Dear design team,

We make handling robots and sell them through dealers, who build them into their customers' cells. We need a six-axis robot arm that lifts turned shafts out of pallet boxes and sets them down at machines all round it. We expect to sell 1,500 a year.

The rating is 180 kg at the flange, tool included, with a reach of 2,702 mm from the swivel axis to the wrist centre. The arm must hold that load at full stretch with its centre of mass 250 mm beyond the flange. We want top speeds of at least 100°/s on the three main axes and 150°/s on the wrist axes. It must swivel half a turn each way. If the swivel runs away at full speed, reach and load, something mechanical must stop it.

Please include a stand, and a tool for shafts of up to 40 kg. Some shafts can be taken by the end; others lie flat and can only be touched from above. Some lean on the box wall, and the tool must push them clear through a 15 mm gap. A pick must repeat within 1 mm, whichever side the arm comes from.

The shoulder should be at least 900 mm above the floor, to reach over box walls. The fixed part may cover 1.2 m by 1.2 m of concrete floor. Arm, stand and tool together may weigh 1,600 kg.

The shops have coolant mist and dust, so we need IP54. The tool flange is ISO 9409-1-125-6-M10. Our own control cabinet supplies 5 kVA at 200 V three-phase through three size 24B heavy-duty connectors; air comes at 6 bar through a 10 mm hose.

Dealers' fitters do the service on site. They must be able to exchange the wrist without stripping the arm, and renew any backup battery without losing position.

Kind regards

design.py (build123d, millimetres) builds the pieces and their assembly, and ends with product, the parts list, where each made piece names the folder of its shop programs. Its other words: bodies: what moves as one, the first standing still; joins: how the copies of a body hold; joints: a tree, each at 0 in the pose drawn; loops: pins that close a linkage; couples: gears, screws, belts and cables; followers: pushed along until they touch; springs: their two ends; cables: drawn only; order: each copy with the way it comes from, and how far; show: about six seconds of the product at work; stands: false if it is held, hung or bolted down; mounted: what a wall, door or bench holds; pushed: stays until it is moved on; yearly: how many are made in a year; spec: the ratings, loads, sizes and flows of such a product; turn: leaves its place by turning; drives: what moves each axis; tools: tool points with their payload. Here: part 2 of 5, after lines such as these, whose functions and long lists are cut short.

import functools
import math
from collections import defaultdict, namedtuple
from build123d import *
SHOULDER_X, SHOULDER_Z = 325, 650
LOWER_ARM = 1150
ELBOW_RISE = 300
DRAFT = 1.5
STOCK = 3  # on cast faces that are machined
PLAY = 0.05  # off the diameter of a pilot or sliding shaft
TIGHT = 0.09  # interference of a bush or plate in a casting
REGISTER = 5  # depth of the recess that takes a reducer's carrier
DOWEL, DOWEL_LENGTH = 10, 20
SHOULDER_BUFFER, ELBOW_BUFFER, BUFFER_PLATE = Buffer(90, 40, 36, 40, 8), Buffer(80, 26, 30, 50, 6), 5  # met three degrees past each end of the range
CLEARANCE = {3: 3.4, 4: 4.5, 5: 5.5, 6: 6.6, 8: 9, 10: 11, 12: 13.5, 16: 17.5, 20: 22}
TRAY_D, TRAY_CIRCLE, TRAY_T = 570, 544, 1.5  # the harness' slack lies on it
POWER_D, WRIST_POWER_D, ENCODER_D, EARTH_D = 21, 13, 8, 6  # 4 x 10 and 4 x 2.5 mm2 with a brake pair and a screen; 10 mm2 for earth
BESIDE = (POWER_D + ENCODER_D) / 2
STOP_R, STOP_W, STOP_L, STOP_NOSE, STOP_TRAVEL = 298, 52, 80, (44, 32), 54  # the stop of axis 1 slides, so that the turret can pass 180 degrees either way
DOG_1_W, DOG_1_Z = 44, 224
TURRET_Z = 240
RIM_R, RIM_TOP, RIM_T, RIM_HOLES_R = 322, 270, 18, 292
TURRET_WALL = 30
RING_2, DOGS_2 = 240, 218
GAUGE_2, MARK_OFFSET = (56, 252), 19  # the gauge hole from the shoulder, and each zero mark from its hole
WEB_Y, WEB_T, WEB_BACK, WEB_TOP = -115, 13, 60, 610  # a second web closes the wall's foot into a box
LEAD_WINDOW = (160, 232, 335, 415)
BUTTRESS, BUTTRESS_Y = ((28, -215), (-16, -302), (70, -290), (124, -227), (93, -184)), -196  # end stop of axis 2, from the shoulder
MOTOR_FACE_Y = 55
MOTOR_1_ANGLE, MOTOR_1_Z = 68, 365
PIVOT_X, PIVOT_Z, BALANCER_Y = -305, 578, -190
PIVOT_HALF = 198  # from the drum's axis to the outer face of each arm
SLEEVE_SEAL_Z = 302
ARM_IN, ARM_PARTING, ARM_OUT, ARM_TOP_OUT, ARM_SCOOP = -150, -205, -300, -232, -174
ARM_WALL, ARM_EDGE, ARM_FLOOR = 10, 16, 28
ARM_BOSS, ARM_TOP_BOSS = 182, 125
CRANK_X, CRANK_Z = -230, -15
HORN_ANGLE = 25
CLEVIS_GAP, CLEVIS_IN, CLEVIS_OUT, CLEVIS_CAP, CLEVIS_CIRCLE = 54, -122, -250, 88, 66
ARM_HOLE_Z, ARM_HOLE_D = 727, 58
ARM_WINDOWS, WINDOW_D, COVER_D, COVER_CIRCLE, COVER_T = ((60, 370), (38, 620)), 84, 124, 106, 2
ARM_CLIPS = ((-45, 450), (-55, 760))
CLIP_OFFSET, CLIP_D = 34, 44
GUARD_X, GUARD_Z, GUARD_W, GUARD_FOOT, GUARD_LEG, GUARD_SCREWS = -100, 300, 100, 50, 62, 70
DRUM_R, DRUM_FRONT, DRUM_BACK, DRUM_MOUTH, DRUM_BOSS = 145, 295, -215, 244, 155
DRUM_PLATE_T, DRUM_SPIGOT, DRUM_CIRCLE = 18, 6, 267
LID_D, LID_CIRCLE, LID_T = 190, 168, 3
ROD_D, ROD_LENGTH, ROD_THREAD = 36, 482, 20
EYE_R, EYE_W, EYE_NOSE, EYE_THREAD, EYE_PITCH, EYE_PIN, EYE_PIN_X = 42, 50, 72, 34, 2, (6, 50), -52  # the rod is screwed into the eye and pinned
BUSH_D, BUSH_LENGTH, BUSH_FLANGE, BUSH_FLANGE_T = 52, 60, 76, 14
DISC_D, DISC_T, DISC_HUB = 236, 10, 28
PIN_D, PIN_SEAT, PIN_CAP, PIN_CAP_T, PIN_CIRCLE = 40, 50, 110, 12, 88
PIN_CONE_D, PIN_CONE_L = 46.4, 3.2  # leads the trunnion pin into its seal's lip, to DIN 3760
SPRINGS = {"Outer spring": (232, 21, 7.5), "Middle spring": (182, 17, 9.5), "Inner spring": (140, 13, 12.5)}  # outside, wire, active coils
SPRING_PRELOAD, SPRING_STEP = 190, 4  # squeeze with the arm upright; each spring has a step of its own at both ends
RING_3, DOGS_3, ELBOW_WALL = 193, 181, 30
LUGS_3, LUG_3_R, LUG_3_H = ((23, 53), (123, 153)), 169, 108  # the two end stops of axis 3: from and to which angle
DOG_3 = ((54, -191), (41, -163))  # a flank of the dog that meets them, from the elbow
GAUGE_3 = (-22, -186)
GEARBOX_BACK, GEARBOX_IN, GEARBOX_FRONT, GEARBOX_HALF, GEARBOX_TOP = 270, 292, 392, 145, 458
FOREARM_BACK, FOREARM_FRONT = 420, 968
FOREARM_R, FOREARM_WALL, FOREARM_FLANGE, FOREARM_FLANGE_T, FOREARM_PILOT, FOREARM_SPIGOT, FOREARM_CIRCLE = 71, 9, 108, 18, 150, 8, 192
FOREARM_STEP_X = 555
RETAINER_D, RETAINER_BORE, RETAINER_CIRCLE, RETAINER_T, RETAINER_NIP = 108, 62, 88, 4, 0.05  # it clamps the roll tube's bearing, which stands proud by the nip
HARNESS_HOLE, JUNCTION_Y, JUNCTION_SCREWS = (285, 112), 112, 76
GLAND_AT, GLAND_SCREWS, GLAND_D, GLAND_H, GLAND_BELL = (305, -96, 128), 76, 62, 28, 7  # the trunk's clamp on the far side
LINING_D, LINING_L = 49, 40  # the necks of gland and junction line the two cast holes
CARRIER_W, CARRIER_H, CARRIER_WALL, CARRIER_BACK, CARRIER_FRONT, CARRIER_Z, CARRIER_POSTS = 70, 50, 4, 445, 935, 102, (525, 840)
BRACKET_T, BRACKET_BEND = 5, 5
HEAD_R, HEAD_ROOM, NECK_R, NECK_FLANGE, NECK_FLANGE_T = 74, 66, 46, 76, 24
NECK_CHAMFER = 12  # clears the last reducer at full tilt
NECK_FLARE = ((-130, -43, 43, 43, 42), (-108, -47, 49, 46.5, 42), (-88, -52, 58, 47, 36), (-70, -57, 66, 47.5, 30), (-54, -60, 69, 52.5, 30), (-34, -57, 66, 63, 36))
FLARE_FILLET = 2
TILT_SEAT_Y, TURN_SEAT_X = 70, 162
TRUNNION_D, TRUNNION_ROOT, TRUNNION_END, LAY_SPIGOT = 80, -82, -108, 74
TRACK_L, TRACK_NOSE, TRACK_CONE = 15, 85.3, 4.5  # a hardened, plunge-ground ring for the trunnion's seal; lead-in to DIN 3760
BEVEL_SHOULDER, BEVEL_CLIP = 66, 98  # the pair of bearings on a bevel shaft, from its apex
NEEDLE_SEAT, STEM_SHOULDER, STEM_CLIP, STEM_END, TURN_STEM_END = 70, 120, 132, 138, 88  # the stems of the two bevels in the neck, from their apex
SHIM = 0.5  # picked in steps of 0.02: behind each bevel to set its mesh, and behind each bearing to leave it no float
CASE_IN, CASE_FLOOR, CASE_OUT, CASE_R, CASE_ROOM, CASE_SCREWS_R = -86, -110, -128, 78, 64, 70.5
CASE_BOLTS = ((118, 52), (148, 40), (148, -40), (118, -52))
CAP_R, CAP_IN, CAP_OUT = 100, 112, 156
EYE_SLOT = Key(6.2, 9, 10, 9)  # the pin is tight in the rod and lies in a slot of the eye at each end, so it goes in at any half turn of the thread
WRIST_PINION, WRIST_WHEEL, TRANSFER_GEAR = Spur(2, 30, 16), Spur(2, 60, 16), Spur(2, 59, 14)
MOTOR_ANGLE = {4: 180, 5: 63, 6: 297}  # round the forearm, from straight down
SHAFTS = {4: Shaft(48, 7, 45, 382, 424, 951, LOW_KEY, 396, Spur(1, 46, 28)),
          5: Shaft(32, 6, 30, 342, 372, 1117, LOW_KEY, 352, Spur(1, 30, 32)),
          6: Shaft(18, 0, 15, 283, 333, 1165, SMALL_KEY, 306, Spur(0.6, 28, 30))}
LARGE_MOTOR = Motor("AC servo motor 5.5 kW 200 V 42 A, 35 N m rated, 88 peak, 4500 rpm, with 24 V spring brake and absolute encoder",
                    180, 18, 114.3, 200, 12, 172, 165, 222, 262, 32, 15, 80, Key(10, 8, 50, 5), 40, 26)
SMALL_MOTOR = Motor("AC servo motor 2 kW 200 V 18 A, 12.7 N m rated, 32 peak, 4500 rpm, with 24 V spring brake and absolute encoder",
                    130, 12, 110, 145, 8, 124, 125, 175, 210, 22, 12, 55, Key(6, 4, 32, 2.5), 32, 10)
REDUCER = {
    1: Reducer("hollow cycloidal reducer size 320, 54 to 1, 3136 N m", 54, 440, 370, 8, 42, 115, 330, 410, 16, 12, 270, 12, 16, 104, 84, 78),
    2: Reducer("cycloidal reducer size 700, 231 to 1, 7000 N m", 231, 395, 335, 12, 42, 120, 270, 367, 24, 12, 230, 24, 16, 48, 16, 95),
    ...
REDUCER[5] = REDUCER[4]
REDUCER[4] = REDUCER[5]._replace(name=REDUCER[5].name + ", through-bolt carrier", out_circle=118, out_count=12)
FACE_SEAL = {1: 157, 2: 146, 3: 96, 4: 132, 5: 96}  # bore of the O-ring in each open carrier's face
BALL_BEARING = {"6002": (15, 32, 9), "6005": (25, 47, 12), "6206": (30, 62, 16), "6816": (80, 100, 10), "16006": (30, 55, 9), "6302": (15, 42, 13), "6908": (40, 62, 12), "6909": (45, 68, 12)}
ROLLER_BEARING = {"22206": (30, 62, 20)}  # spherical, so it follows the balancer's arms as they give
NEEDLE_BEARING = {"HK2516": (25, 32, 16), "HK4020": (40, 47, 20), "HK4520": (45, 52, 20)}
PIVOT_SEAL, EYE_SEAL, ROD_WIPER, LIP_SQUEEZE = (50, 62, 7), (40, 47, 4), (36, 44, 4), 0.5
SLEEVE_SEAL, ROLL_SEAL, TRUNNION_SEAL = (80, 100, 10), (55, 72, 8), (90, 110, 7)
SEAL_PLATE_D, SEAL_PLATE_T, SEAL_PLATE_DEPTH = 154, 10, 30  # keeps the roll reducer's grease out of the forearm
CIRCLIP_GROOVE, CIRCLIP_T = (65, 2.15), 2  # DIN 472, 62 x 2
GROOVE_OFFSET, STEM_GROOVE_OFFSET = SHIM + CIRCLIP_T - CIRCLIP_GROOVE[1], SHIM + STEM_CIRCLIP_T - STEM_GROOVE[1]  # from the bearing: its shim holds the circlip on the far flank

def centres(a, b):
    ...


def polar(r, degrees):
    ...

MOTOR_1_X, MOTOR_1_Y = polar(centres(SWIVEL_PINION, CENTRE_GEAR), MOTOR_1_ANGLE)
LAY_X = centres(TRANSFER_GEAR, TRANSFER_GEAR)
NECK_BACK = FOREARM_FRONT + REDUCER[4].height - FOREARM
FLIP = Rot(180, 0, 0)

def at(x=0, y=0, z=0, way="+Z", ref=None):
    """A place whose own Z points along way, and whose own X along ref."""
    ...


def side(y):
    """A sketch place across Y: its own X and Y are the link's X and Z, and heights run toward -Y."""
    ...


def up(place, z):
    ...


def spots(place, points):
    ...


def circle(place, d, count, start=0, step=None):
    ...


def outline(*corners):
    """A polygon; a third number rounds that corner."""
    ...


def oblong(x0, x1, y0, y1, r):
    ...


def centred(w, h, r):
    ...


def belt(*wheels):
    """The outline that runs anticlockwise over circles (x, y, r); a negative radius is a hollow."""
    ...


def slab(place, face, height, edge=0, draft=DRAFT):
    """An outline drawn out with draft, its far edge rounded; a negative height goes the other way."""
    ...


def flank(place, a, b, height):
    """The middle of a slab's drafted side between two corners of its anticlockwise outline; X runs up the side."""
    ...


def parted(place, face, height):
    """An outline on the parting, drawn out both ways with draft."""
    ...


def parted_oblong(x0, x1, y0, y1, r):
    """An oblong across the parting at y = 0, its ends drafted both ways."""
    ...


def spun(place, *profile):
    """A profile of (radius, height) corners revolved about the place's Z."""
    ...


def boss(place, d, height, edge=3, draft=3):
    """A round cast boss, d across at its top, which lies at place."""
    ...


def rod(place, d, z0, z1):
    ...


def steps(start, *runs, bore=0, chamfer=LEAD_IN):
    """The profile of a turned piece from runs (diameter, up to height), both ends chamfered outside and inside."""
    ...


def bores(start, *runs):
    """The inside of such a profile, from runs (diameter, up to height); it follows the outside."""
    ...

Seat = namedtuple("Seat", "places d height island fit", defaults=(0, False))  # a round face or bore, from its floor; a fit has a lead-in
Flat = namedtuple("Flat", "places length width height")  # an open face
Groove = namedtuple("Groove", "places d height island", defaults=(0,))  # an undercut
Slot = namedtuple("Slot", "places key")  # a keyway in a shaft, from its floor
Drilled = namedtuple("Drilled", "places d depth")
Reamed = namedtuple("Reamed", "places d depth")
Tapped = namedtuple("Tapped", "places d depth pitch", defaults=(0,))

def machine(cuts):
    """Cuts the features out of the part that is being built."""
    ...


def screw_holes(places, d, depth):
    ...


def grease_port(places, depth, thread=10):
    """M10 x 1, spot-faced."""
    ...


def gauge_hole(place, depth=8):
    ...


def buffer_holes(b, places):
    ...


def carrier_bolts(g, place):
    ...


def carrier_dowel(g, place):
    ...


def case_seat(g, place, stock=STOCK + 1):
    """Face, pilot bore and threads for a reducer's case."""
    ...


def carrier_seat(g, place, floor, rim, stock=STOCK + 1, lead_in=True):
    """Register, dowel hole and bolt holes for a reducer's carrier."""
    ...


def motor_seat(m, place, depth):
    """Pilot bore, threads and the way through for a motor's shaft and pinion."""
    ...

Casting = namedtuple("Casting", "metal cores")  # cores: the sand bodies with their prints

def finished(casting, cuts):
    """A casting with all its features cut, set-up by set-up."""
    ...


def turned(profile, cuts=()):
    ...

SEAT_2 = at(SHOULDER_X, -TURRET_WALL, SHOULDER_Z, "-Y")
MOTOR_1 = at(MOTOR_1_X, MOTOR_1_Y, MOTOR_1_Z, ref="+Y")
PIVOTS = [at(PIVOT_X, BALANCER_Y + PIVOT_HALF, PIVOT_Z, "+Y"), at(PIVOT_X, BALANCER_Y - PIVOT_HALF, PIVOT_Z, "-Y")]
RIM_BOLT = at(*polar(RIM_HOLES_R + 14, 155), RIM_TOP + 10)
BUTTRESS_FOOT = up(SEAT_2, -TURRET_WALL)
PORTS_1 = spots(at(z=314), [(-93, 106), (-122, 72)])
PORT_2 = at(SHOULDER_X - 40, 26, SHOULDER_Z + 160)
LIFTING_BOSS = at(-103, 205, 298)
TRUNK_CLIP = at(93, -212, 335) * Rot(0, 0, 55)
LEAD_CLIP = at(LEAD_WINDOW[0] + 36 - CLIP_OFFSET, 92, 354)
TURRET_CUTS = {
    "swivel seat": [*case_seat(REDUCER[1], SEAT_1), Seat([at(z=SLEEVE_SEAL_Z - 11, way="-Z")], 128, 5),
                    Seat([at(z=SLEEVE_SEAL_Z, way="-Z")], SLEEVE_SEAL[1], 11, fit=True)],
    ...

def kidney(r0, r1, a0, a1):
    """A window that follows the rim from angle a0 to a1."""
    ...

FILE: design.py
@functools.cache
def turret_casting():
    shoulder, far = at(SHOULDER_X, 0, SHOULDER_Z, "+Y"), BALANCER_Y - PIVOT_HALF
    wall = belt((SHOULDER_X, SHOULDER_Z, RING_2), (-62, 872, -205), (-200, 850, -200), (PIVOT_X, PIVOT_Z, 76), (-330, 330, -135), (-185, 268, 10), (296, 268, 10), (440, 292, -130))
    gears = spun(shoulder, (0, -80), (160, -80), (163, -TURRET_WALL - STOCK), (161, -17), (158, -14), (126, -12), (120, -7), (112, 17), (104, 24), (0, 26))
    gears += slab(at(PORT_2.position.X, 10, SHOULDER_Z + 84, "+Y"), oblong(-12, 12, -12, 12, 6), 24)  # a recess that the grease port opens into
    room = REDUCER[2].od / 2 + 7
    with BuildPart() as box:
        add(slab(side(0), outline((WEB_BACK, 262), (298, 262), (312, 345, 40), (SHOULDER_X + 85, 378, 20), (SHOULDER_X + 95, 462), (SHOULDER_X + 75, WEB_TOP), (WEB_BACK, WEB_TOP, 25)), -WEB_Y, 6))
        add(slab(BUTTRESS_FOOT, outline(*[(*corner, 6) for corner in BUTTRESS]), -BUTTRESS_Y))
        add(spun(SEAT_2, (0, -TURRET_WALL), (room, -TURRET_WALL), (room + 4, -BUTTRESS_Y), (0, -BUTTRESS_Y)), mode=Mode.SUBTRACT)
    with BuildPart() as hollow:  # the motor leads run through it
        add(slab(side(-16), outline((WEB_BACK + WEB_T, 316, 10), (170, 304, 30), (225, 282, 20), (284, 282, 10), (300, 366, 20), (338, 374, 10), (338, WEB_TOP - 70), (WEB_BACK + WEB_T, WEB_TOP - 40, 10)), -WEB_Y - WEB_T - 16, 6))
        add(rod(SEAT_2, 2 * (room + WEB_T + 2), -TURRET_WALL, -WEB_Y), mode=Mode.SUBTRACT)
        add(slab(side(-16), oblong(WEB_BACK - 40, WEB_BACK + 30, 338, 408, 15), 78, 6))
        add(boss(at(125, WEB_Y - 30, 450, "-Y"), 56, 50, 2))
        add(slab(side(0), oblong(*LEAD_WINDOW, 25), 40))
    well = spun(BUTTRESS_FOOT * Pos(60, -246), (0, -40), (17, -40), (18, 0), (18, -BUTTRESS_Y), (17, 40 - BUTTRESS_Y), (0, 40 - BUTTRESS_Y))
    with BuildPart() as turret:
        add(spun(at(), (0, TURRET_Z - STOCK), (223, TURRET_Z - STOCK), (227, RIM_TOP - RIM_T), (RIM_R - 2, RIM_TOP - RIM_T), (RIM_R, RIM_TOP - RIM_T + 2), (RIM_R, RIM_TOP, 4),
                 (228, RIM_TOP, 8), (216, 294, 14), (150, 308, 100), (0, 314)))
        add(slab(side(0), wall, TURRET_WALL, 5))
        add(slab(side(-16), outline((-165, 325, 20), (45, 325, 20), (45, 635, 20), (-205, 615, 20), (-205, 490, 30), (-165, 430, 60)), 20, draft=-3), mode=Mode.SUBTRACT)
        add(box.part)
        add(slab(side(0), oblong(SHOULDER_X + 12, SHOULDER_X + 66, SHOULDER_Z + 225, SHOULDER_Z + RING_2 + 30, 6), TURRET_WALL - 6, 3))
        add(spun(SEAT_2, (0, STOCK), (REDUCER[2].od / 2 + 3, STOCK), (REDUCER[2].od / 2 + 4, -3), (0, -3)))
        add(slab(at(STOP_R, 0, RIM_TOP - 4), oblong(-20, 20, -DOG_1_W / 2, DOG_1_W / 2, 4), DOG_1_Z - RIM_TOP + 4))  # the dog of axis 1
        # the stepped ring and the collar round the shoulder motor
        add(spun(shoulder, (0, -2), (197, -2), (195, 15, 8), (162, 16, 8), (156, 92, 6), (140, 92, 6), (137, MOTOR_FACE_Y + STOCK + 3), (134, MOTOR_FACE_Y + STOCK), (0, MOTOR_FACE_Y + STOCK)))
        # ribs: from the collar to the rear, down the rear post, and under the collar
        ribs = slab(side(-2), outline((185, 672), (-168, 644, 50), (-168, 275), (-140, 275), (-140, 620, 28), (185, 646)), -74, draft=2)
        add(ribs & slab(at(z=260), outline((-200, -5), (200, -5), (200, 70), (140, 13), (-200, 13)), 450, draft=0))
        foot = outline((-5, 262), (128, 262), (128, RIM_TOP - 1), (78, RIM_TOP - 1, 45), (78, 530), (-5, 530))
        add(slab(side(-2), outline((215, 262), (288, 262), (275, 300, 60), (275, 522), (245, 522), (245, 300, 50)), -135) & slab(at(200, 0, 0, "+X", "+Y"), foot, 100, draft=0))
        add([boss(at(x, 18, 634, "+Y"), 22, 20, 4) for x in (-55, -95, -135)])
        add(slab(side(-2), outline((-236, 262), (-176, 262), (-200, 342, 3)), -135, draft=0) & slab(at(-260, 0, 0, "+X", "+Y"), outline((-5, 255), (138, 255), (112, 345), (-5, 345)), 100, draft=0))
        for x in (-105, -188):
            add(slab(side(-2), oblong(x - 16, x + 16, 517, 603, 12), -20, 3))
        add(slab(at(z=280), oblong(MOTOR_1_X - 94, MOTOR_1_X + 94, MOTOR_1_Y - 94, MOTOR_1_Y + 94, 26), MOTOR_1_Z + STOCK - 280))
        add(slab(at(z=262), oblong(MOTOR_1_X - 70, MOTOR_1_X + 70, -12, MOTOR_1_Y + 98, 60), 80, 6))
        add([boss(up(place, 2), 26, 16) for place in PORTS_1] + [boss(LIFTING_BOSS, 48, 34, 5), boss(RIM_BOLT, 26, 14)])
        add(slab(side(-2), oblong(SHOULDER_X - 56, SHOULDER_X - 24, SHOULDER_Z + 142, SHOULDER_Z + 164, 5), -46, 3))
        add([boss(TRUNK_CLIP, 22, 70, 2), boss(LEAD_CLIP, 20, 58, 2)])
        add(slab(LIFTING_BOSS * Rot(0, 0, 11) * at(y=7, way="-Y"), outline((0, -32), (104, -32), (100, -27), (0, -6)), 14, draft=0))
        # the two balancer arms
        add(boss(up(PIVOTS[0], STOCK), 134, 14, 2))
        add(spun(up(PIVOTS[1], STOCK), (0, 0), (70, 0, 4), (74, -41, 4), (0, -41)))
        loft([at(z=z) * oblong(x0, x1, y0, y1, 10) for z, x0, x1, y0, y1 in (
            (260, -160, 20, -264, -204), (335, -200, -15, -296, -235), (415, -270, -100, -366, -302), (490, -338, -185, far, far + 48), (570, -366, -242, far + 5, far + 36))], ruled=True)
        add(slab(at(-135, 0, 0, "+X", "+Y"), outline((-250, 280), (-10, 280), (-10, 480), (-35, 480, 10), (-130, 368, 120), (-270, 368)), 20, draft=0))  # the saddle under the drum
        add([gears, hollow.part, well], mode=Mode.SUBTRACT)
        add([slab(shoulder * Rot(0, 0, angle) * Pos(148, 0, 80), oblong(-20, 20, -7, 7, 2), 20, draft=-3) for angle in (-105, -75)], mode=Mode.SUBTRACT)  # notches in the collar
        # gear room, cable way and rim windows
        add(spun(at(), (0, 230), (181, 230), (178, 278), (171, 286), (145, 294), (64, 298), (60, SLEEVE_SEAL_Z - 14), (45, SLEEVE_SEAL_Z - 14), (45, 350, 25), (0, 350)), mode=Mode.SUBTRACT)
        add([boss(up(MOTOR_1, -40), 96, 50, 10), boss(up(MOTOR_1, -22) * Pos(13, -5), 136, 66, 10)], mode=Mode.SUBTRACT)
        add(slab(side(0), oblong(-48, 48, 316, 410, 20), 60, draft=-DRAFT), mode=Mode.SUBTRACT)
        for a0, a1 in ((163, 182), (191, 220)):
            add(slab(at(z=240), kidney(238, 292, a0, a1), 40, draft=0), mode=Mode.SUBTRACT)
    deck = oblong(-360, 360, 200, 388, 20)
    cradle = outline((-300, 300, 20), (20, 300, 20), (-185, 680, 20), (-410, 680, 20), (-410, 480, 20))
    return Casting(turret.part, [gears, hollow.part, well, parted(side(0), deck, 350) + slab(side(0), cradle, -far - 2)])


def make_turret():
    return finished(turret_casting(), TURRET_CUTS)


# ---------------------------------------------------------------- lower arm
ARM_SEATS = {2: at(0, ARM_IN, 0, "+Y"), 3: at(0, ARM_IN, LOWER_ARM, "+Y")}
ARM_FLOORS = {axis: up(place, -ARM_FLOOR) * FLIP for axis, place in ARM_SEATS.items()}
CLEVIS = at(CRANK_X, CLEVIS_OUT, CRANK_Z, "-Y")
ARM_BLOCK_Y, ARM_BLOCK_WALL, ARM_DOG_Y = -100, 16, -54
DOG_3_FOOT, DOG_3_FLANKS = side(ARM_SCOOP - 8) * Pos(0, LOWER_ARM) * Rot(0, 180, 0), (DOG_3, [(-x, z) for x, z in DOG_3[::-1]])
ELBOW_STOPS = [flank(DOG_3_FOOT, *ends, ARM_DOG_Y - ARM_SCOOP + 4 - ELBOW_BUFFER.length / 2) for ends in DOG_3_FLANKS]
ARM_MARK = at(GAUGE_2[0] + MARK_OFFSET, ARM_BLOCK_Y, GAUGE_2[1], "+Y", "-Z")
ARM_POCKET_HOLES = [at(52, ARM_IN, 778, "+Y"), at(-10, ARM_SCOOP - 5, 820, "+Y")]
ARM_COVERS = spots(side(ARM_OUT), ARM_WINDOWS)
ARM_CLIP_SPOTS = spots(side(ARM_OUT), [(x - CLIP_OFFSET, z) for x, z in ARM_CLIPS])
GUARD = at(GUARD_X, ARM_OUT, GUARD_Z, "-Y")
GUARD_HOLES = [(GUARD_FOOT - 14, y * GUARD_SCREWS / 2) for y in (-1, 1)]
ARM_SCREW_SEATS = [seat for axis, place in ARM_FLOORS.items() for seat in carrier_bolts(REDUCER[axis], place)]
INNER_CHEEK, OUTER_CHEEK = (BALANCER_Y + way * (CLEVIS_GAP / 2 - 1) for way in (1, -1))
ARM_CUTS = {
    "shoulder seat": [*carrier_seat(REDUCER[2], ARM_SEATS[2], ARM_FLOOR, 306, STOCK), Seat([at(CRANK_X, INNER_CHEEK, CRANK_Z, "+Y")], PIN_D - 0.5, CLEVIS_IN - INNER_CHEEK)],
    "elbow seat": carrier_seat(REDUCER[3], ARM_SEATS[3], ARM_FLOOR, 238, STOCK),
    "screw seats": [Seat(ARM_SCREW_SEATS[1::2], 26, STOCK)],
    "clevis": [Seat(ARM_SCREW_SEATS[::2], 26, STOCK), *grease_port(list(ARM_FLOORS.values()), ARM_FLOOR + 1), Seat([CLEVIS], CLEVIS_CAP + 4, STOCK + 1),
               Tapped(circle(CLEVIS, CLEVIS_CIRCLE, 4, 45), 8, 16), Seat([at(CRANK_X, OUTER_CHEEK, CRANK_Z, "-Y")], PIN_D - 0.5, OUTER_CHEEK - CLEVIS_OUT),
               Seat([up(CLEVIS, CLEVIS_OUT - CLEVIS_IN - 1)], PIN_D + PLAY, CLEVIS_IN - CLEVIS_OUT + 1, fit=True)],
    "jig": [Tapped([p for cover in ARM_COVERS for p in circle(cover, COVER_CIRCLE, 4, 45)] + ARM_CLIP_SPOTS + spots(GUARD, GUARD_HOLES), 6, 14), Tapped([ARM_MARK], 5, 10),
            Tapped(ARM_POCKET_HOLES, 6, 5), buffer_holes(ELBOW_BUFFER, ELBOW_STOPS),
            gauge_hole(ARM_MARK * Pos(0, MARK_OFFSET)), gauge_hole(at(GAUGE_3[0], ARM_DOG_Y, LOWER_ARM + GAUGE_3[1], "+Y"))],
}


@functools.cache
def lower_arm_casting():
    parting, across = side(ARM_PARTING), at(-300, 0, 0, "+X", "+Y")
    shape = belt((0, 0, ARM_BOSS), (-170, 835, 300), (312, 1035, -200), (0, LOWER_ARM, ARM_TOP_BOSS), (-312, 1035, -200), (172, 835, 300), (-182, 196, -80))
    flank = outline((ARM_IN, -200), (ARM_IN, 820, 40), (ARM_SCOOP, 915, 60), (ARM_SCOOP, 1300), (ARM_TOP_OUT, 1300), (ARM_TOP_OUT, 1030, 120), (ARM_OUT, 840, 150), (ARM_OUT, -200))
    lug = belt((-120, 0, 95), (CRANK_X, CRANK_Z, 60))
    with BuildPart() as core:
        loft([at(z=z) * oblong(x0, x1, y0, y1, 14) for z, x0, x1, y0, y1 in (
            (110, -84, 160, ARM_OUT + ARM_WALL, ARM_IN - ARM_WALL), (770, -111, 120, ARM_OUT + ARM_WALL, ARM_IN - ARM_WALL),
            (800, -112, 118, ARM_OUT + ARM_WALL, ARM_SCOOP - ARM_WALL - 6), (930, -106, 106, ARM_OUT + 46, ARM_SCOOP - ARM_WALL - 6),
            (1010, -96, 96, ARM_TOP_OUT + 6, ARM_SCOOP - ARM_WALL - 6))], ruled=True)
        add(rod(side(0), 2 * ARM_BOSS - 12, 0, -ARM_OUT), mode=Mode.SUBTRACT)
        loft([side(ARM_IN - ARM_WALL - 2) * outline((22, 194, 10), (114, 186, 10), (88, 322, 10), (4, 290, 10)),
              side(ARM_BLOCK_Y - ARM_BLOCK_WALL) * outline((32, 208, 10), (103, 200, 10), (85, 290, 10), (24, 265, 10))], ruled=True)  # it runs on into the stop block
        fillet(core.faces().sort_by(Axis.Y)[-1].edges(), 6)
        add([boss(up(place, 35), WINDOW_D - 4, 55, 2) for place in ARM_COVERS])
        add(boss(at(0, ARM_IN + 35, ARM_HOLE_Z, "+Y"), ARM_HOLE_D - 4, 55, 2))
    wells = [spun(ARM_FLOORS[axis], (0, 2), (r, 2, root), (r + 4, depth), (r + 2, depth + 40), (0, depth + 40))  # for the screw heads
             for axis, r, root, depth in ((2, 160, 10, ARM_IN - ARM_FLOOR - ARM_OUT), (3, 108, 5, ARM_IN - ARM_FLOOR - ARM_TOP_OUT))]
    with BuildPart() as arm:
        add([slab(parting, shape, 100), slab(parting, shape, -60)])
        add(slab(across, flank, 600, draft=0), mode=Mode.INTERSECT)
        walls = [f for f in arm.faces() if abs(f.normal_at().Y) < 0.1]
        rims = [e for e in arm.edges() if sum(e in f.edges() for f in walls) == 1]
        fillet(rims, ARM_EDGE)
        add(slab(side(ARM_IN + 1), oblong(-48, 52, 790, 945, 18), ARM_IN - ARM_SCOOP + 6, 6, 12), mode=Mode.SUBTRACT)
        for axis, d in ((2, 300), (3, 232)):
            add(boss(up(ARM_SEATS[axis], REGISTER + STOCK), d, 40, 2))
        # clevis for the balancer rod
        add(slab(side(BALANCER_Y + CLEVIS_GAP / 2), lug, -20, 4))
        add(slab(side(BALANCER_Y - CLEVIS_GAP / 2), lug, BALANCER_Y - CLEVIS_GAP / 2 - CLEVIS_OUT + STOCK, 2))
        add(boss(at(CRANK_X, CLEVIS_IN, CRANK_Z, "+Y"), 96, 36, 5))
        # the block that meets the optional stops of axis 2
        loft([side(ARM_IN - 6) * outline((8, 180, 8), (132, 170, 8), (100, 345, 8), (-12, 300, 8)), side(ARM_BLOCK_Y) * outline((22, 200, 6), (120, 184, 6), (96, 300, 6), (14, 266, 6))], ruled=True)
        # heel and horn for the end stop of axis 2, and the dog of axis 3
        add(slab(side(BALANCER_Y + CLEVIS_GAP / 2), outline((-277, -89, 4), (-179, -89, 4), (-172, -30, 4), (-277, -30, 4)), BALANCER_Y + CLEVIS_GAP / 2 - CLEVIS_IN + 1))
        horn = outline((*polar(174, HORN_ANGLE), 5), (*polar(257, HORN_ANGLE), 5), (222, 128, 8), (112, 196, 5), (100, 146, 5))
        add([slab(parting, horn, ARM_PARTING - ARM_BLOCK_Y + 2), slab(parting, horn, 12, 3)])
        add(slab(DOG_3_FOOT, outline((0, -204, 100), *[(*p, 1) for p in DOG_3_FLANKS[0]], (0, -166), *[(*p, 1) for p in DOG_3_FLANKS[1]]), ARM_DOG_Y - ARM_SCOOP + 8))
        add(wells, mode=Mode.SUBTRACT)
        for axis in ARM_SEATS:
            add(boss(up(ARM_SEATS[axis], 2) * FLIP, REDUCER[axis].hub - 2 * STOCK, 12, 1), mode=Mode.SUBTRACT)
            add(boss(up(ARM_SEATS[axis], -6) * FLIP, FACE_SEAL[axis] - 6, 12, 3), mode=Mode.SUBTRACT)
    gap = belt((-120, 0, 115), (CRANK_X, CRANK_Z, 90))
    return Casting(arm.part - core.part, [core.part, *wells, slab(parting, gap, ARM_PARTING - BALANCER_Y + CLEVIS_GAP / 2) + slab(parting, gap, ARM_PARTING - BALANCER_Y - CLEVIS_GAP / 2)])


def make_lower_arm():
    return finished(lower_arm_casting(), ARM_CUTS)


def round_cover(d, holes, thickness, bore=0):
    with BuildPart() as cover:
        with BuildSketch():
            Circle(d / 2)
            if bore:
                Circle(bore / 2, mode=Mode.SUBTRACT)
            with PolarLocations(holes / 2, 4, 45):
                Circle(CLEARANCE[6] / 2, mode=Mode.SUBTRACT)
        extrude(amount=thickness)
    return cover.part


def make_arm_cover():
    return round_cover(COVER_D, COVER_CIRCLE, COVER_T)


def make_harness_tray():
    return round_cover(TRAY_D, TRAY_CIRCLE, TRAY_T)


def make_harness_guard():
    t, r = BRACKET_T, BRACKET_BEND
    with BuildPart() as guard:
        extrude(Plane.XZ * outline((0, 0, r + t), (GUARD_FOOT, 0), (GUARD_FOOT, t), (t, t, r), (t, GUARD_LEG), (0, GUARD_LEG)), GUARD_W / 2, both=True)
        machine([screw_holes(spots(at(z=t), GUARD_HOLES), 6, t)])
    return guard.part


# ---------------------------------------------------------------- balancer; X runs from the trunnions to the rod eye
DRUM_FACE, DRUM_END = at(DRUM_FRONT, way="+X"), at(DRUM_BACK, way="-X")
DRUM_BOSSES = [at(y=DRUM_BOSS, way="+Y"), at(y=-DRUM_BOSS, way="-Y")]
TRUNNION_BEARING = ROLLER_BEARING["22206"]
TRUNNION_DEPTH = TRUNNION_BEARING[2] + PIVOT_SEAL[2]
DRUM_CUTS = {
    "mouth": [Seat([DRUM_FACE], 300, STOCK + 1), Seat([up(DRUM_FACE, -DRUM_SPIGOT - 2)], DRUM_MOUTH + 4, DRUM_SPIGOT + 2, fit=True), Tapped(circle(DRUM_FACE, DRUM_CIRCLE, 12, 15), 8, 20)],
    "jig": [Tapped(circle(DRUM_END, LID_CIRCLE, 4, 45), 6, 20)],
    **{name: [Seat([place], 100, STOCK + 1), Seat([up(place, -TRUNNION_DEPTH)], TRUNNION_BEARING[1], TRUNNION_DEPTH, fit=True), Seat([up(place, -TRUNNION_DEPTH - 1)], 50, 1)]
       for name, place in zip(("left trunnion", "right trunnion"), DRUM_BOSSES)},
}


@functools.cache
def drum_casting():
    along, front, back = at(way="+X"), DRUM_FRONT + STOCK, DRUM_BACK
    with BuildPart() as core:
        add(spun(along, (0, back - 50), (LID_D / 2 + 12, back - 44), (LID_D / 2 + 12, back), (36, back), (36, back + 14), (128, back + 19, 16), (134, 30), (134, front - 55), (DRUM_MOUTH / 2 - 1, front - 35),
                 (DRUM_MOUTH / 2 - 1, front), (DRUM_R + 8, front), (DRUM_R + 8, front + 50), (0, front + 62)))
        add([boss(up(place, -33) * FLIP, 76, 30, 4, 20) for place in DRUM_BOSSES], mode=Mode.SUBTRACT)
    with BuildPart() as drum:
        add(spun(along, (0, back), (LID_D / 2 + 2, back), (LID_D / 2 + 5, back + 4), (DRUM_R - 5, back + 7, 22), (DRUM_R - 2, -32), (DRUM_R + 1, -26), (DRUM_R + 1, 6), (DRUM_R, 10), (DRUM_R, front), (0, front)))
        add([boss(up(place, STOCK), 84, 40, 3, 12) for place in DRUM_BOSSES])
        add([slab(side(0), oblong(-22, -2, 70, DRUM_R - 3, 7), way * 108, 4) for way in (1, -1)])  # lifting ears
        add(core.part, mode=Mode.SUBTRACT)
    return Casting(drum.part, [core.part])


def make_balancer_drum():
    return finished(drum_casting(), DRUM_CUTS)


DRUM_PLATE_SCREWS = circle(at(z=DRUM_PLATE_T - 4), DRUM_CIRCLE, 12, 15)
DRUM_HUB = 40
SPRING_PILOTS = [outside - 2 * wire - 2 for outside, wire, _ in SPRINGS.values()]
DRUM_PLATE_CUTS = {
    "spring side": [*[Seat([at(z=-DRUM_SPIGOT - k * SPRING_STEP, way="-Z")], d + 2, STOCK + SPRING_STEP, pilot) for k, (d, pilot) in enumerate(zip((262, *SPRING_PILOTS), SPRING_PILOTS))],
                    Seat([at(way="-Z")], 300, DRUM_SPIGOT, DRUM_MOUTH + 4 - 4 * PLAY, True)],
    "outer side": [Seat([at(z=DRUM_PLATE_T)], 100, STOCK + 1), Seat([at(z=-DRUM_HUB - 1)], BUSH_D, DRUM_PLATE_T + DRUM_HUB + 1, fit=True), Seat(DRUM_PLATE_SCREWS, 15, 6),
                   screw_holes(DRUM_PLATE_SCREWS, 8, DRUM_PLATE_T)],
}


@functools.cache
def drum_plate_casting():
    top, low = DRUM_PLATE_T, -DRUM_SPIGOT - STOCK
    core = spun(at(), (0, top + 30), (21, top + 30), (23, -STOCK), (21, -DRUM_HUB - 30), (0, -DRUM_HUB - 30))
    seats = [(pilot / 2 + STOCK - step, low - (k + step) * SPRING_STEP) for k, pilot in enumerate(SPRING_PILOTS) for step in (0, 1)]
    return Casting(spun(at(), (0, top + STOCK), (44, top + STOCK), (47, top - 2), (DRUM_R - 0.5, top - 2, 2), (DRUM_R, -STOCK), (DRUM_MOUTH / 2 + 6, -STOCK), (DRUM_MOUTH / 2 + 5, low),
                        *seats, (45, seats[-1][1], 3), (44, -DRUM_HUB, 3), (0, -DRUM_HUB)) - core, [core])


def make_drum_plate():
    return finished(drum_plate_casting(), DRUM_PLATE_CUTS)


def make_drum_lid():
    return round_cover(LID_D, LID_CIRCLE, LID_T)


BUSH_BORE = ROD_D + 0.18  # the press closes it by 0.07
BUSH_PROFILE = [*steps(-BUSH_FLANGE_T, (BUSH_FLANGE, 0), (BUSH_D + TIGHT, BUSH_LENGTH), chamfer=1)[:-2],
                *bores(-BUSH_FLANGE_T, (ROD_WIPER[1], ROD_WIPER[2] - BUSH_FLANGE_T), (ROD_D + 3, 0), (BUSH_BORE, BUSH_LENGTH))]  # wiper, grease room, guide
BUSH_NIPPLE = at(BUSH_FLANGE / 2, 0, 1 - BUSH_FLANGE_T / 2, "+X")
BUSH_CUTS = [Tapped([BUSH_NIPPLE], 6, 22)]
DISC_PROFILE = steps(-DISC_T, (DISC_D, 0), *zip(SPRING_PILOTS, (SPRING_STEP, 2 * SPRING_STEP, DISC_HUB)), bore=21, chamfer=1)
ROD_CUTS = [Tapped([at(way="-Z")], ROD_THREAD, 38), Drilled([at(0, -ROD_D / 2, ROD_LENGTH + EYE_NOSE + EYE_PIN_X, "-Y")], EYE_PIN[0], ROD_D + 1)]
PIN_SCREWS, CLEVIS_SCREWS = (circle(at(z=-PIN_CAP_T + 5, way="-Z"), d, 4, 45) for d in (PIN_CIRCLE, CLEVIS_CIRCLE))
TRUNNION_PIN_CUTS, CLEVIS_PIN_CUTS = ([Seat(places, 15, 6), screw_holes(places, 8, PIN_CAP_T)] for places in (PIN_SCREWS, CLEVIS_SCREWS))
PIN_FLOAT = 0.5
PIN_SHOULDER = PIVOT_HALF - DRUM_BOSS + PIVOT_SEAL[2] - PIN_FLOAT
PIN_END = PIN_SHOULDER + TRUNNION_BEARING[2]
TRUNNION_NIPPLE, CLEVIS_NIPPLE = at(z=-PIN_CAP_T - 6, way="-Z"), at(z=-PIN_CAP_T, way="-Z")
TRUNNION_PIN_PROFILE = steps(-PIN_CAP_T - 6, (66, -PIN_CAP_T), (PIN_CAP, 0), (PIN_SEAT - PLAY, PIN_SHOULDER), (TRUNNION_BEARING[0], PIN_END), chamfer=1)
PIN_CONE = [((PIN_SEAT - PLAY) / 2, PIN_SHOULDER - PIN_CONE_L), (PIN_CONE_D / 2, PIN_SHOULDER)]
TRUNNION_PIN_PROFILE[6:7] = PIN_CONE  # on the shoulder's edge

CLEVIS_PIN_PROFILE = steps(-PIN_CAP_T, (CLEVIS_CAP, 0), (PIN_D, CLEVIS_IN - CLEVIS_OUT - 2), chamfer=1)
TRUNNION_GREASE_WAY = [Tapped([TRUNNION_NIPPLE], 10, 10, 1), Drilled([TRUNNION_NIPPLE, at(z=PIN_END)], 7, 50)]
CLEVIS_GREASE_WAY = [Tapped([CLEVIS_NIPPLE], 10, 10, 1), Drilled([CLEVIS_NIPPLE], 9, PIN_CAP_T + BALANCER_Y - CLEVIS_OUT + 3),
                     Drilled([at(PIN_D / 2, 0, BALANCER_Y - CLEVIS_OUT, "+X")], 3, PIN_D / 2)]  # it comes out on the unloaded side
EYE_MOUTH = at(-EYE_NOSE, way="-X")
EYE_CUTS = {
    "first face": [Flat([at(-15, 0, -EYE_W / 2, "-Z")], 140, 100, STOCK + 1), Slot([at(EYE_PIN_X, 0, EYE_SLOT.sunk - EYE_W / 2, "-Z")], EYE_SLOT)],
    "bore": [Flat([at(-15, 0, EYE_W / 2)], 140, 100, STOCK + 1), Seat([at(z=-EYE_W / 2 - 1)], NEEDLE_BEARING["HK4020"][1], EYE_W + 1, fit=True),
             Slot([at(EYE_PIN_X, 0, EYE_W / 2 - EYE_SLOT.sunk)], EYE_SLOT)],
    "socket": [Flat([EYE_MOUTH], 80, 80, STOCK + 1), Tapped([EYE_MOUTH], ROD_D, EYE_THREAD + 4, EYE_PITCH)],
}


def make_guide_bush():
    return turned(BUSH_PROFILE, BUSH_CUTS)


def make_spring_disc():
    return turned(DISC_PROFILE)


def make_balancer_rod():
    return turned(steps(0, (ROD_D, ROD_LENGTH + EYE_THREAD), chamfer=1), ROD_CUTS)


@functools.cache
def eye_casting():
    shape = belt((0, 0, EYE_R), (8 - EYE_NOSE - STOCK, 22, 8), (8 - EYE_NOSE - STOCK, -22, 8))
    with BuildPart() as eye:
        add(parted(at(), shape, EYE_W / 2 + STOCK))
    return Casting(eye.part, [])


def make_rod_eye():
    return finished(eye_casting(), EYE_CUTS)


def make_trunnion_pin():
    return turned(TRUNNION_PIN_PROFILE, TRUNNION_PIN_CUTS + TRUNNION_GREASE_WAY)


def make_clevis_pin():
    return turned(CLEVIS_PIN_PROFILE, CLEVIS_PIN_CUTS + CLEVIS_GREASE_WAY)


# ---------------------------------------------------------------- elbow housing and forearm
SEAT_3 = side(-ELBOW_WALL)
MOTOR_3 = at(0, MOTOR_FACE_Y, 0, "+Y", "-Z")
GEARBOX_MOUTH = at(FOREARM_BACK, 0, ELBOW_RISE, "+X")
WRIST_MOTORS = {axis: at(*(at(GEARBOX_BACK, 0, ELBOW_RISE, "+X") * Pos(*polar(centres(WRIST_PINION, WRIST_WHEEL), MOTOR_ANGLE[axis]))).position, "-X", plug)
                for axis, plug in ((4, "+Y"), (5, "+Y"), (6, "+Z"))}
RING_3_HOLES = circle(SEAT_3, 2 * DOGS_3, 14, 93, 15)  # for the optional blocks that narrow the range
UNDER_LUG = RING_3_HOLES[2:5]
ELBOW_MARK = at(GAUGE_3[0], 0, GAUGE_3[1] + MARK_OFFSET, "+Y")
PORT_3 = at(0, 23, -107, "+Y")
PORTS_4 = [at(335, GEARBOX_HALF - 2, z, "+Y") for z in (228, 295)]
JUNCTION = at(HARNESS_HOLE[0], JUNCTION_Y, HARNESS_HOLE[1], "+Y") * Rot(0, 0, 35)
GLAND = at(*GLAND_AT, "-Y") * Rot(0, 0, 35)
OUTLETS = {"motor 3": (POWER_D, at(6, 55, 28, "+Y", "-X")), "encoder 3": (ENCODER_D, at(6 - BESIDE, 55, 28, "+Y")),
           "motor 4": (WRIST_POWER_D, at(8, -55, 30, "-Y")), "encoder 4": (ENCODER_D, at(-8, -55, 30, "-Y")),
           "motor 5": (WRIST_POWER_D, at(-28, -30, 30, "-X")), "encoder 5": (ENCODER_D, at(-28, -12, 30, "-X")),
           "motor 6": (WRIST_POWER_D, at(-28, 5, 30, "-X")), "encoder 6": (ENCODER_D, at(-28, 22, 30, "-X")),
           "signals": (12, at(-14, -25, 50)), "air": (12, at(8, -35, 50)), "sensors": (7, at(28, -25, 30, "+X"))}  # where each line leaves the junction
SHELF_SCREWS = [(x, y) for x in (345, 370) for y in (-35, 35)]
REAR_BEARING = at(GEARBOX_IN - BALL_BEARING["6002"][2], 0, ELBOW_RISE, "+X")
ELBOW_CUTS = {
    "reducer seat": [*case_seat(REDUCER[3], SEAT_3), Seat([GLAND], 98, 16), Tapped(circle(GLAND, GLAND_SCREWS, 2), 6, 12)],
    "elbow motor pad": [Flat([MOTOR_3], 196, 196, STOCK + 1), *motor_seat(LARGE_MOTOR, MOTOR_3, 40), *grease_port([PORT_3], 42), *grease_port(PORTS_4, 20, 14),
                        Seat([JUNCTION], 130, 16), Tapped(circle(JUNCTION, JUNCTION_SCREWS, 2), 6, 12)],
    "forearm seat": [Seat([GEARBOX_MOUTH], 230, STOCK + 3), Seat([up(GEARBOX_MOUTH, -FOREARM_SPIGOT - 2)], FOREARM_PILOT, FOREARM_SPIGOT + 2, fit=True),
                     Tapped(circle(GEARBOX_MOUTH, FOREARM_CIRCLE, 12, 15), 10, 20), Seat([up(REAR_BEARING, BALL_BEARING["6002"][2])], 50, STOCK + 1),
                     Seat([up(REAR_BEARING, -SHIM)], BALL_BEARING["6002"][1], BALL_BEARING["6002"][2] + SHIM, fit=True)],
    "wrist motor face": [Flat([at(GEARBOX_BACK, 0, RING_3 + 140.5, "-X", "+Y")], 300, 280, STOCK + 6), *[cut for place in WRIST_MOTORS.values() for cut in motor_seat(SMALL_MOTOR, place, 24)]],
    "top pad": [Flat([at(330, 0, GEARBOX_TOP)], 140, 170, 10), Tapped(spots(at(z=GEARBOX_TOP), SHELF_SCREWS), 6, 9)],
    "jig": [Tapped([p for p in RING_3_HOLES if p not in UNDER_LUG], 10, ELBOW_WALL + 4), Tapped([up(p, -ELBOW_WALL) * FLIP for p in UNDER_LUG], 10, 14), Tapped([ELBOW_MARK], 5, 10),
            gauge_hole(ELBOW_MARK * Pos(0, MARK_OFFSET), ELBOW_WALL + 1)],
}


def gearbox_section(x, inset=0, r=20):
    half, top, low = GEARBOX_HALF - inset, GEARBOX_TOP + STOCK - 1.6 * inset, 184 + inset
    return at(x, way="+X", ref="+Y") * outline((0, low - 4, 300), (half, low, r), (half, 326 - inset / 4, r), (72 - inset / 2, top, r), (0, top + 2, 300),
                                              (-72 + inset / 2, top, r), (-half, 326 - inset / 4, r), (-half, low, r))


@functools.cache
def elbow_casting():
    def web(r, top):
        """A step of the ring, running on under the wrist motors to the gearbox."""
        return belt((0, 0, r), (310, top - 22, 20), (top - 172, top - 8, 8), (top - 190, r + 11, -8))

    with BuildPart() as gears:
        loft([gearbox_section(GEARBOX_IN, 12), gearbox_section(GEARBOX_FRONT - 18, 12)])
        add(spun(GEARBOX_MOUTH, (0, -60), (71, -60), (71, STOCK), (FOREARM_FLANGE + 8, STOCK), (FOREARM_FLANGE + 8, 90), (0, 98)))
        add(boss(up(REAR_BEARING, BALL_BEARING["6002"][2] + STOCK), 44, 8, 1), mode=Mode.SUBTRACT)
        add([boss(up(place, -4), 64, 19) for place in WRIST_MOTORS.values()])  # they hollow the wall where the motors' bores are cut later
    with BuildPart() as leads:
        loft([at(z=z) * oblong(x0, x1, y0, y1, 16) for z, x0, x1, y0, y1 in ((10, 184, 240, -26, 46), (70, 184, 298, -42, 68), (168, 222, 368, -88, 98))], ruled=True)
        add([boss(up(place, 38), LINING_D + 1, abs(place.position.Y) + 36, 2, DRAFT) for place in (JUNCTION, GLAND)])
    with BuildPart() as neck:
        loft([at(z=z) * parted_oblong(x0, x1, y0, y1, 22) for z, x0, x1, y0, y1 in (
            (-52, 148, 205, -24, 32), (10, 166, 258, -38, 58), (70, 168, 315, -56, 82), (130, 183, 367, -84, 104), (190, 212, 390, -113, 118))])
        add(parted(side(0), oblong(0, 500, -50, 188, 5), 130), mode=Mode.INTERSECT)
    with BuildPart() as housing:
        loft([gearbox_section(GEARBOX_BACK - 20), gearbox_section(FOREARM_BACK + 20)])
        add(spun(at(z=ELBOW_RISE, way="+X"), (0, 0), (200, 0), (200, GEARBOX_FRONT - 22), (150, GEARBOX_FRONT + 2, 80),
                 (FOREARM_FLANGE + 1, FOREARM_BACK - 16, 3), (FOREARM_FLANGE, FOREARM_BACK + STOCK), (0, FOREARM_BACK + STOCK)), mode=Mode.INTERSECT)
        add(parted(side(0), oblong(GEARBOX_BACK - STOCK - 4, 500, 100, 500, 10), 160), mode=Mode.INTERSECT)
        add(slab(side(0), belt((0, 0, RING_3), (362, 160, 20), (110, 240, -56)), ELBOW_WALL, 5))
        add(boss(up(SEAT_3, STOCK), REDUCER[3].od + 6, 6, 1))
        rim = spun(SEAT_3, (LUG_3_R, -6), (RING_3 - 1, -6), (RING_3 - 3.5, LUG_3_H), (LUG_3_R + 2.5, LUG_3_H))
        add([rim & parted(SEAT_3, outline((0, 0), *[polar(2 * RING_3, a) for a in ends]), LUG_3_H + 1) for ends in LUGS_3])
        add(slab(side(0), web(154, 183), -12, 5, 3))
        add(slab(side(0), web(124, 180), -25, 5, 3))
        add(slab(side(0), oblong(-94, 94, -94, 94, 26), -MOTOR_FACE_Y - STOCK))
        for z in (-32, 42):
            add(slab(side(0), oblong(-172, -80, z - 6, z + 6, 4), -50) & slab(at(z=-60), outline((-175, -1), (-70, -1), (-70, 44), (-120, 40, 60), (-175, 8)), 120, draft=0))
        add(neck.part)
        add([boss(up(JUNCTION, STOCK), 96, JUNCTION_Y, 3, 2), boss(up(GLAND, STOCK), 94, STOCK - GLAND_AT[1], 3, 2)])
        cores = [gears.part, leads.part, spun(at(way="+Y"), (0, -80), (128, -80), (131, -ELBOW_WALL - STOCK), (129, -14, 4), (92, -10, 8), (78, 24, 12), (0, 26))]
        add(cores, mode=Mode.SUBTRACT)
    return Casting(housing.part, cores)


def make_elbow_housing():
    return finished(elbow_casting(), ELBOW_CUTS)


SEAT_4 = at(FOREARM_FRONT, way="+X")
SEAL_PLATE = up(SEAT_4, -SEAL_PLATE_DEPTH)
ROLL_PORTS = [up(at(FOREARM_FRONT - 15, way=way), REDUCER[4].od / 2 - 2) for way in ("+Z", "-Z")]  # grease inlet and exhaust
ROLL_BEARING = at(SHAFTS[4].shoulder, way="-X")
FOREARM_END = at(FOREARM_BACK - FOREARM_SPIGOT, way="-X")
RETAINER_SEAT = up(FOREARM_END, -RETAINER_NIP)
FOREARM_SCREWS = circle(at(FOREARM_BACK + FOREARM_FLANGE_T, way="+X"), FOREARM_CIRCLE, 12, 15)
POST_TOPS = [at(x, 0, CARRIER_Z) for x in CARRIER_POSTS]
CARRIER_SCREWS = [p for post in POST_TOPS for p in circle(post, 40, 2)]
FOREARM_CUTS = {
    "rear flange": [Seat([RETAINER_SEAT], 170, STOCK + 1), Tapped(circle(RETAINER_SEAT, RETAINER_CIRCLE, 4, 45), 6, 14),
                    Seat([up(FOREARM_END, -FOREARM_SPIGOT)], 230, FOREARM_SPIGOT, FOREARM_PILOT - 2 * PLAY, True),
                    Seat([up(ROLL_BEARING, -2)], 63, BALL_BEARING["6909"][2] + 2), Seat([ROLL_BEARING], *BALL_BEARING["6909"][1:], fit=True),
                    Groove([at(FOREARM_BACK + FOREARM_FLANGE_T + 12, way="-X")], 230, 12, FOREARM_CIRCLE - 20),
                    screw_holes(circle(at(FOREARM_BACK, way="-X"), FOREARM_CIRCLE, 12, 15), 10, FOREARM_FLANGE_T)],
    "reducer seat": [*case_seat(REDUCER[4], SEAT_4), Seat([SEAL_PLATE], SEAL_PLATE_D, SEAL_PLATE_DEPTH - REDUCER[4].spigot - 1, fit=True)],
    "carrier posts": [Flat(POST_TOPS, 64, 36, STOCK + 1), Tapped(CARRIER_SCREWS, 6, 12), *grease_port(ROLL_PORTS[:1], 24)],
    "grease exhaust": grease_port(ROLL_PORTS[1:], 24),
    "jig": [gauge_hole(at(FOREARM_FRONT - 15, -REDUCER[4].od / 2, 0, "-Y"))],
}


@functools.cache
def forearm_casting():
    along, back, front, r = at(way="+X"), FOREARM_BACK - FOREARM_SPIGOT - STOCK, FOREARM_FRONT + STOCK, FOREARM_R
    bell, flange = REDUCER[4].od / 2, FOREARM_BACK + FOREARM_FLANGE_T + 2
    core = spun(along, (0, back - 58), (50, back - 52), (50, back), (29, back), (29, back + 23), (r - FOREARM_WALL + 4, back + 26, 12), (r - FOREARM_WALL, 560), (r - FOREARM_WALL, 900, 30),
                (74, 932, 20), (74, front), (bell + 6, front), (bell + 6, front + 50), (0, front + 58))
    with BuildPart() as forearm:
        add(spun(along, (0, back), (50, back), (79, back + 1.6), (80, FOREARM_BACK - STOCK - 1), (FOREARM_FLANGE, FOREARM_BACK - 2), (FOREARM_FLANGE, flange),
                 (r + 9, flange + 3, 14), (r + 2, FOREARM_STEP_X), (r, FOREARM_STEP_X + 3), (r, 885, 25), (bell, 922, 20), (bell, front), (0, front)))
        for x in CARRIER_POSTS:
            add(slab(at(x, 0, 50), centred(60, 28, 8), CARRIER_Z + STOCK - 50))  # the driver for the flange's screws passes beside it
        add(core, mode=Mode.SUBTRACT)
    return Casting(forearm.part, [core])


def make_forearm():
    return finished(forearm_casting(), FOREARM_CUTS)


SEAL_PLATE_PROFILE = steps(0, (SEAL_PLATE_D + TIGHT, SEAL_PLATE_T), bore=ROLL_SEAL[1])


def make_bearing_retainer():
    return round_cover(RETAINER_D, RETAINER_CIRCLE, RETAINER_T, RETAINER_BORE)


def make_seal_plate():
    return turned(SEAL_PLATE_PROFILE)


# ---------------------------------------------------------------- wrist; both housings have their origin at the wrist centre
NECK_SEAT = at(NECK_BACK, way="-X", ref="-Z")
SEAT_5 = at(y=TILT_SEAT_Y, way="+Y")
CAP_SEAT = at(y=TILT_SEAT_Y + REDUCER[5].height, way="-Y")
CAP_FLOOR = 15
SEAT_6 = at(TURN_SEAT_X, way="+X")
NECK_AXIS = at(way="-X", ref="+Y")
NEEDLE_END = NEEDLE_SEAT + NEEDLE_BEARING["HK4520"][2]
TRUNNION_PRINT = [(0, TRUNNION_END - 44), (49, TRUNNION_END - 40), (49, TRUNNION_END - STOCK), (26, TRUNNION_END - STOCK)]
PORTS_5 = [at(-112, -NECK_R + 2, 0, "-Y"), at(0, CAP_OUT - 1, 0, "+Y")]


def bevel_shaft_seat(x, spigot, shoulder):
    """The spigot for the gear case, and in it the bore for a bevel shaft's two bearings and their circlip."""
    end = at(x, TRUNNION_END, 0, "-Y")
    return [Seat([end], 100, STOCK + 1), Seat([at(x, shoulder, 0, "-Y")], 176 if x else 104, shoulder - TRUNNION_END, spigot, True), Seat([at(x, -10, 0, "-Y")], 59, -TRUNNION_END - 10),
            Seat([at(x, -BEVEL_SHOULDER, 0, "-Y")], BALL_BEARING["6206"][1], -TRUNNION_END - BEVEL_SHOULDER, fit=True), Groove([at(x, -BEVEL_CLIP - GROOVE_OFFSET, 0, "-Y")], *CIRCLIP_GROOVE)]


WRIST_BODY_CUTS = {
    "reducer seat": case_seat(REDUCER[5], SEAT_5),
    "trunnion": [*bevel_shaft_seat(0, TRUNNION_D, TRUNNION_ROOT), *grease_port(PORTS_5[:1], 32)],
    "neck": [Seat([up(NECK_SEAT, REGISTER)], 164, STOCK + 1), Seat([NECK_SEAT], REDUCER[4].hub, REGISTER, fit=True), Tapped(carrier_bolts(REDUCER[4], NECK_SEAT), 10, 18),
             Reamed(carrier_dowel(REDUCER[4], NECK_SEAT), DOWEL, DOWEL_LENGTH / 2 + 1), Seat([up(NECK_AXIS, NEEDLE_END)], 59, -NECK_BACK - NEEDLE_END),
             Seat([up(NECK_AXIS, 56)], 48, NEEDLE_END - 56), Seat([up(NECK_AXIS, NEEDLE_SEAT)], *NEEDLE_BEARING["HK4520"][1:], fit=True),
             Seat([up(NECK_AXIS, STEM_SHOULDER)], BALL_BEARING["6908"][1], -NECK_BACK - STEM_SHOULDER, fit=True), Groove([up(NECK_AXIS, STEM_CLIP + GROOVE_OFFSET)], *CIRCLIP_GROOVE)],
    "jig": [gauge_hole(at(NECK_BACK + 8, -NECK_FLANGE, 0, "-Y"), 6), gauge_hole(at(0, TILT_SEAT_Y - 9, REDUCER[5].od / 2))],
}


@functools.cache
def wrist_body_casting():
    top, back, rim = TILT_SEAT_Y + STOCK, NECK_BACK - REGISTER - STOCK, REDUCER[5].od / 2
    with BuildPart() as core:
        add(spun(at(way="+Y"), *TRUNNION_PRINT, (26, -52, 3), (HEAD_ROOM, -50, 14), (HEAD_ROOM, top), (rim + 6, top), (rim + 6, top + 40), (0, top + 48)))
        add(spun(at(way="+X"), (0, back - 46), (NECK_FLANGE + 6, back - 40), (NECK_FLANGE + 6, back), (26, back), (26, -NEEDLE_END - 8), (21, -NEEDLE_END - 3), (21, 0), (0, 0)))
    with BuildPart() as body:
        add(spun(at(way="+Y"), (0, TRUNNION_END - STOCK), (43, TRUNNION_END - STOCK), (44, -68, 6), (HEAD_R, -62, 22), (HEAD_R, 44, 3), (rim, 48, 5), (rim, top), (0, top)))
        add(spun(at(way="+X"), (0, back), (NECK_FLANGE, back), (NECK_FLANGE, NECK_BACK + NECK_FLANGE_T - NECK_CHAMFER), (NECK_FLANGE - NECK_CHAMFER, NECK_BACK + NECK_FLANGE_T),
                 (NECK_R, NECK_BACK + NECK_FLANGE_T + 5, 3), (NECK_R, -45), (0, -45)))
        loft([at(x, way="+X", ref="+Y") * oblong(y0, y1, -z, z, r) for x, y0, y1, z, r in NECK_FLARE])
        fillet([edge for edge in body.edges(Select.NEW) if edge.center().X > -rim - 1 and edge.center().Y > 40], FLARE_FILLET)  # under the rim
        add(core.part, mode=Mode.SUBTRACT)
    return Casting(body.part, [core.part])


def make_wrist_body():
    return finished(wrist_body_casting(), WRIST_BODY_CUTS)


TRACK_BORE = TRUNNION_D - TIGHT
TRACK_RING = steps(0, (TRUNNION_SEAL[0], TRACK_L), bore=TRACK_BORE)
TRACK_PROFILE = [*TRACK_RING[:2], (TRUNNION_SEAL[0] / 2, TRACK_L - TRACK_CONE), (TRACK_NOSE / 2, TRACK_L), *TRACK_RING[4:]]


def make_seal_track():
    return turned(TRACK_PROFILE)


CAP_SCREWS = carrier_bolts(REDUCER[5], up(CAP_SEAT, -CAP_FLOOR) * Rot(0, 0, 180) * FLIP)
TILT_HOUSING_CUTS = {
    "nose": [*case_seat(REDUCER[6], SEAT_6), Seat([at(LAY_X + 8, way="+X")], 62, TURN_SEAT_X - LAY_X - 8)],
    "gear side": [*bevel_shaft_seat(LAY_X, LAY_SPIGOT - PLAY, CASE_IN), Tapped(spots(side(CASE_IN), CASE_BOLTS), 8, 16),
                  *carrier_seat(REDUCER[5], CAP_SEAT * Rot(0, 0, 180), CAP_FLOOR, 150, 4, False), Groove([up(CAP_SEAT, REGISTER)], 168, CAP_SEAT.position.Y - REGISTER - CAP_IN + 1)],
    "cap": [Flat([at(y=CAP_OUT, way="+Y")], 200, 210, STOCK + 1), Seat(CAP_SCREWS, 18, 14), *grease_port(PORTS_5[1:], 28)],
    "jig": [gauge_hole(at(0, CAP_IN + 24, CAP_R)), gauge_hole(at(TURN_SEAT_X - 10, 0, -REDUCER[6].od / 2, "-Z"))],
}


@functools.cache
def tilt_housing_casting():
    front, rim = TURN_SEAT_X + STOCK, REDUCER[6].od / 2
    bridge = outline((45, CAP_IN + 3), (110, CAP_IN + 3, 4), (110, 36, 12), (TURN_SEAT_X - 2, 36, 12), (TURN_SEAT_X - 2, 92, 40), (118, CAP_OUT - 4, 40), (45, CAP_OUT - 4))
    dish = spun(at(way="+Y"), (0, 80), (90, 86), (90, CAP_IN), (81, CAP_IN), (80, CAP_SEAT.position.Y - REGISTER - STOCK), (0, CAP_SEAT.position.Y - REGISTER - STOCK))
    with BuildPart() as gears:
        add(spun(at(LAY_X, way="+Y"), *TRUNNION_PRINT, (26, -14), (0, -13)))
        add(spun(at(way="+X"), (0, LAY_X + 11), (28, LAY_X + 12), (28, front), (rim + 6, front), (rim + 6, front + 40), (0, front + 46)))
    with BuildPart() as housing:
        add(spun(at(way="+Y"), (0, CAP_IN), (90, CAP_IN), (CAP_R, CAP_IN + 1), (CAP_R, CAP_OUT + STOCK + 1, 18), (0, CAP_OUT + STOCK + 1)))
        add(parted(at(), oblong(-150, 150, 0, CAP_OUT + STOCK + 0.8, 5), 120), mode=Mode.INTERSECT)
        for way in (1, -1):
            add(slab(at(), bridge, way * 56, draft=2))
            add(slab(at(), oblong(104, TURN_SEAT_X - 1, CASE_IN - STOCK - 2, -50, 10), way * 66, 6))
        add(spun(at(way="+X"), (0, 104), (42, 108, 10), (rim, 138, 8), (rim, front), (0, front)))
        add(spun(at(LAY_X, way="+Y"), (0, TRUNNION_END - STOCK), (40, TRUNNION_END - STOCK), (40, 12, 14), (0, 15)))
        add([dish, gears.part], mode=Mode.SUBTRACT)
    return Casting(housing.part, [dish, gears.part])


def make_tilt_housing():
    return finished(tilt_housing_casting(), TILT_HOUSING_CUTS)


def case_outline(r):
    return belt((0, 0, r), (LAY_X, 0, r))


COVER_SPOTS = [(x + u, v) for x, angles in ((LAY_X, (-90, -30, 30, 90)), (0, (90, 150, 210, 270))) for u, v in (polar(CASE_SCREWS_R, a) for a in angles)]
CASE_SCREWS = spots(side(CASE_IN - 11), CASE_BOLTS)
COVER_SCREWS = spots(side(CASE_OUT - 8), COVER_SPOTS)
PORTS_6 = spots(side(CASE_OUT - 18), [(LAY_X / 2, z) for z in (-36, 36)])
SUPPORT_DEPTH = CASE_IN - TRUNNION_ROOT + TRACK_L + BALL_BEARING["6816"][2]
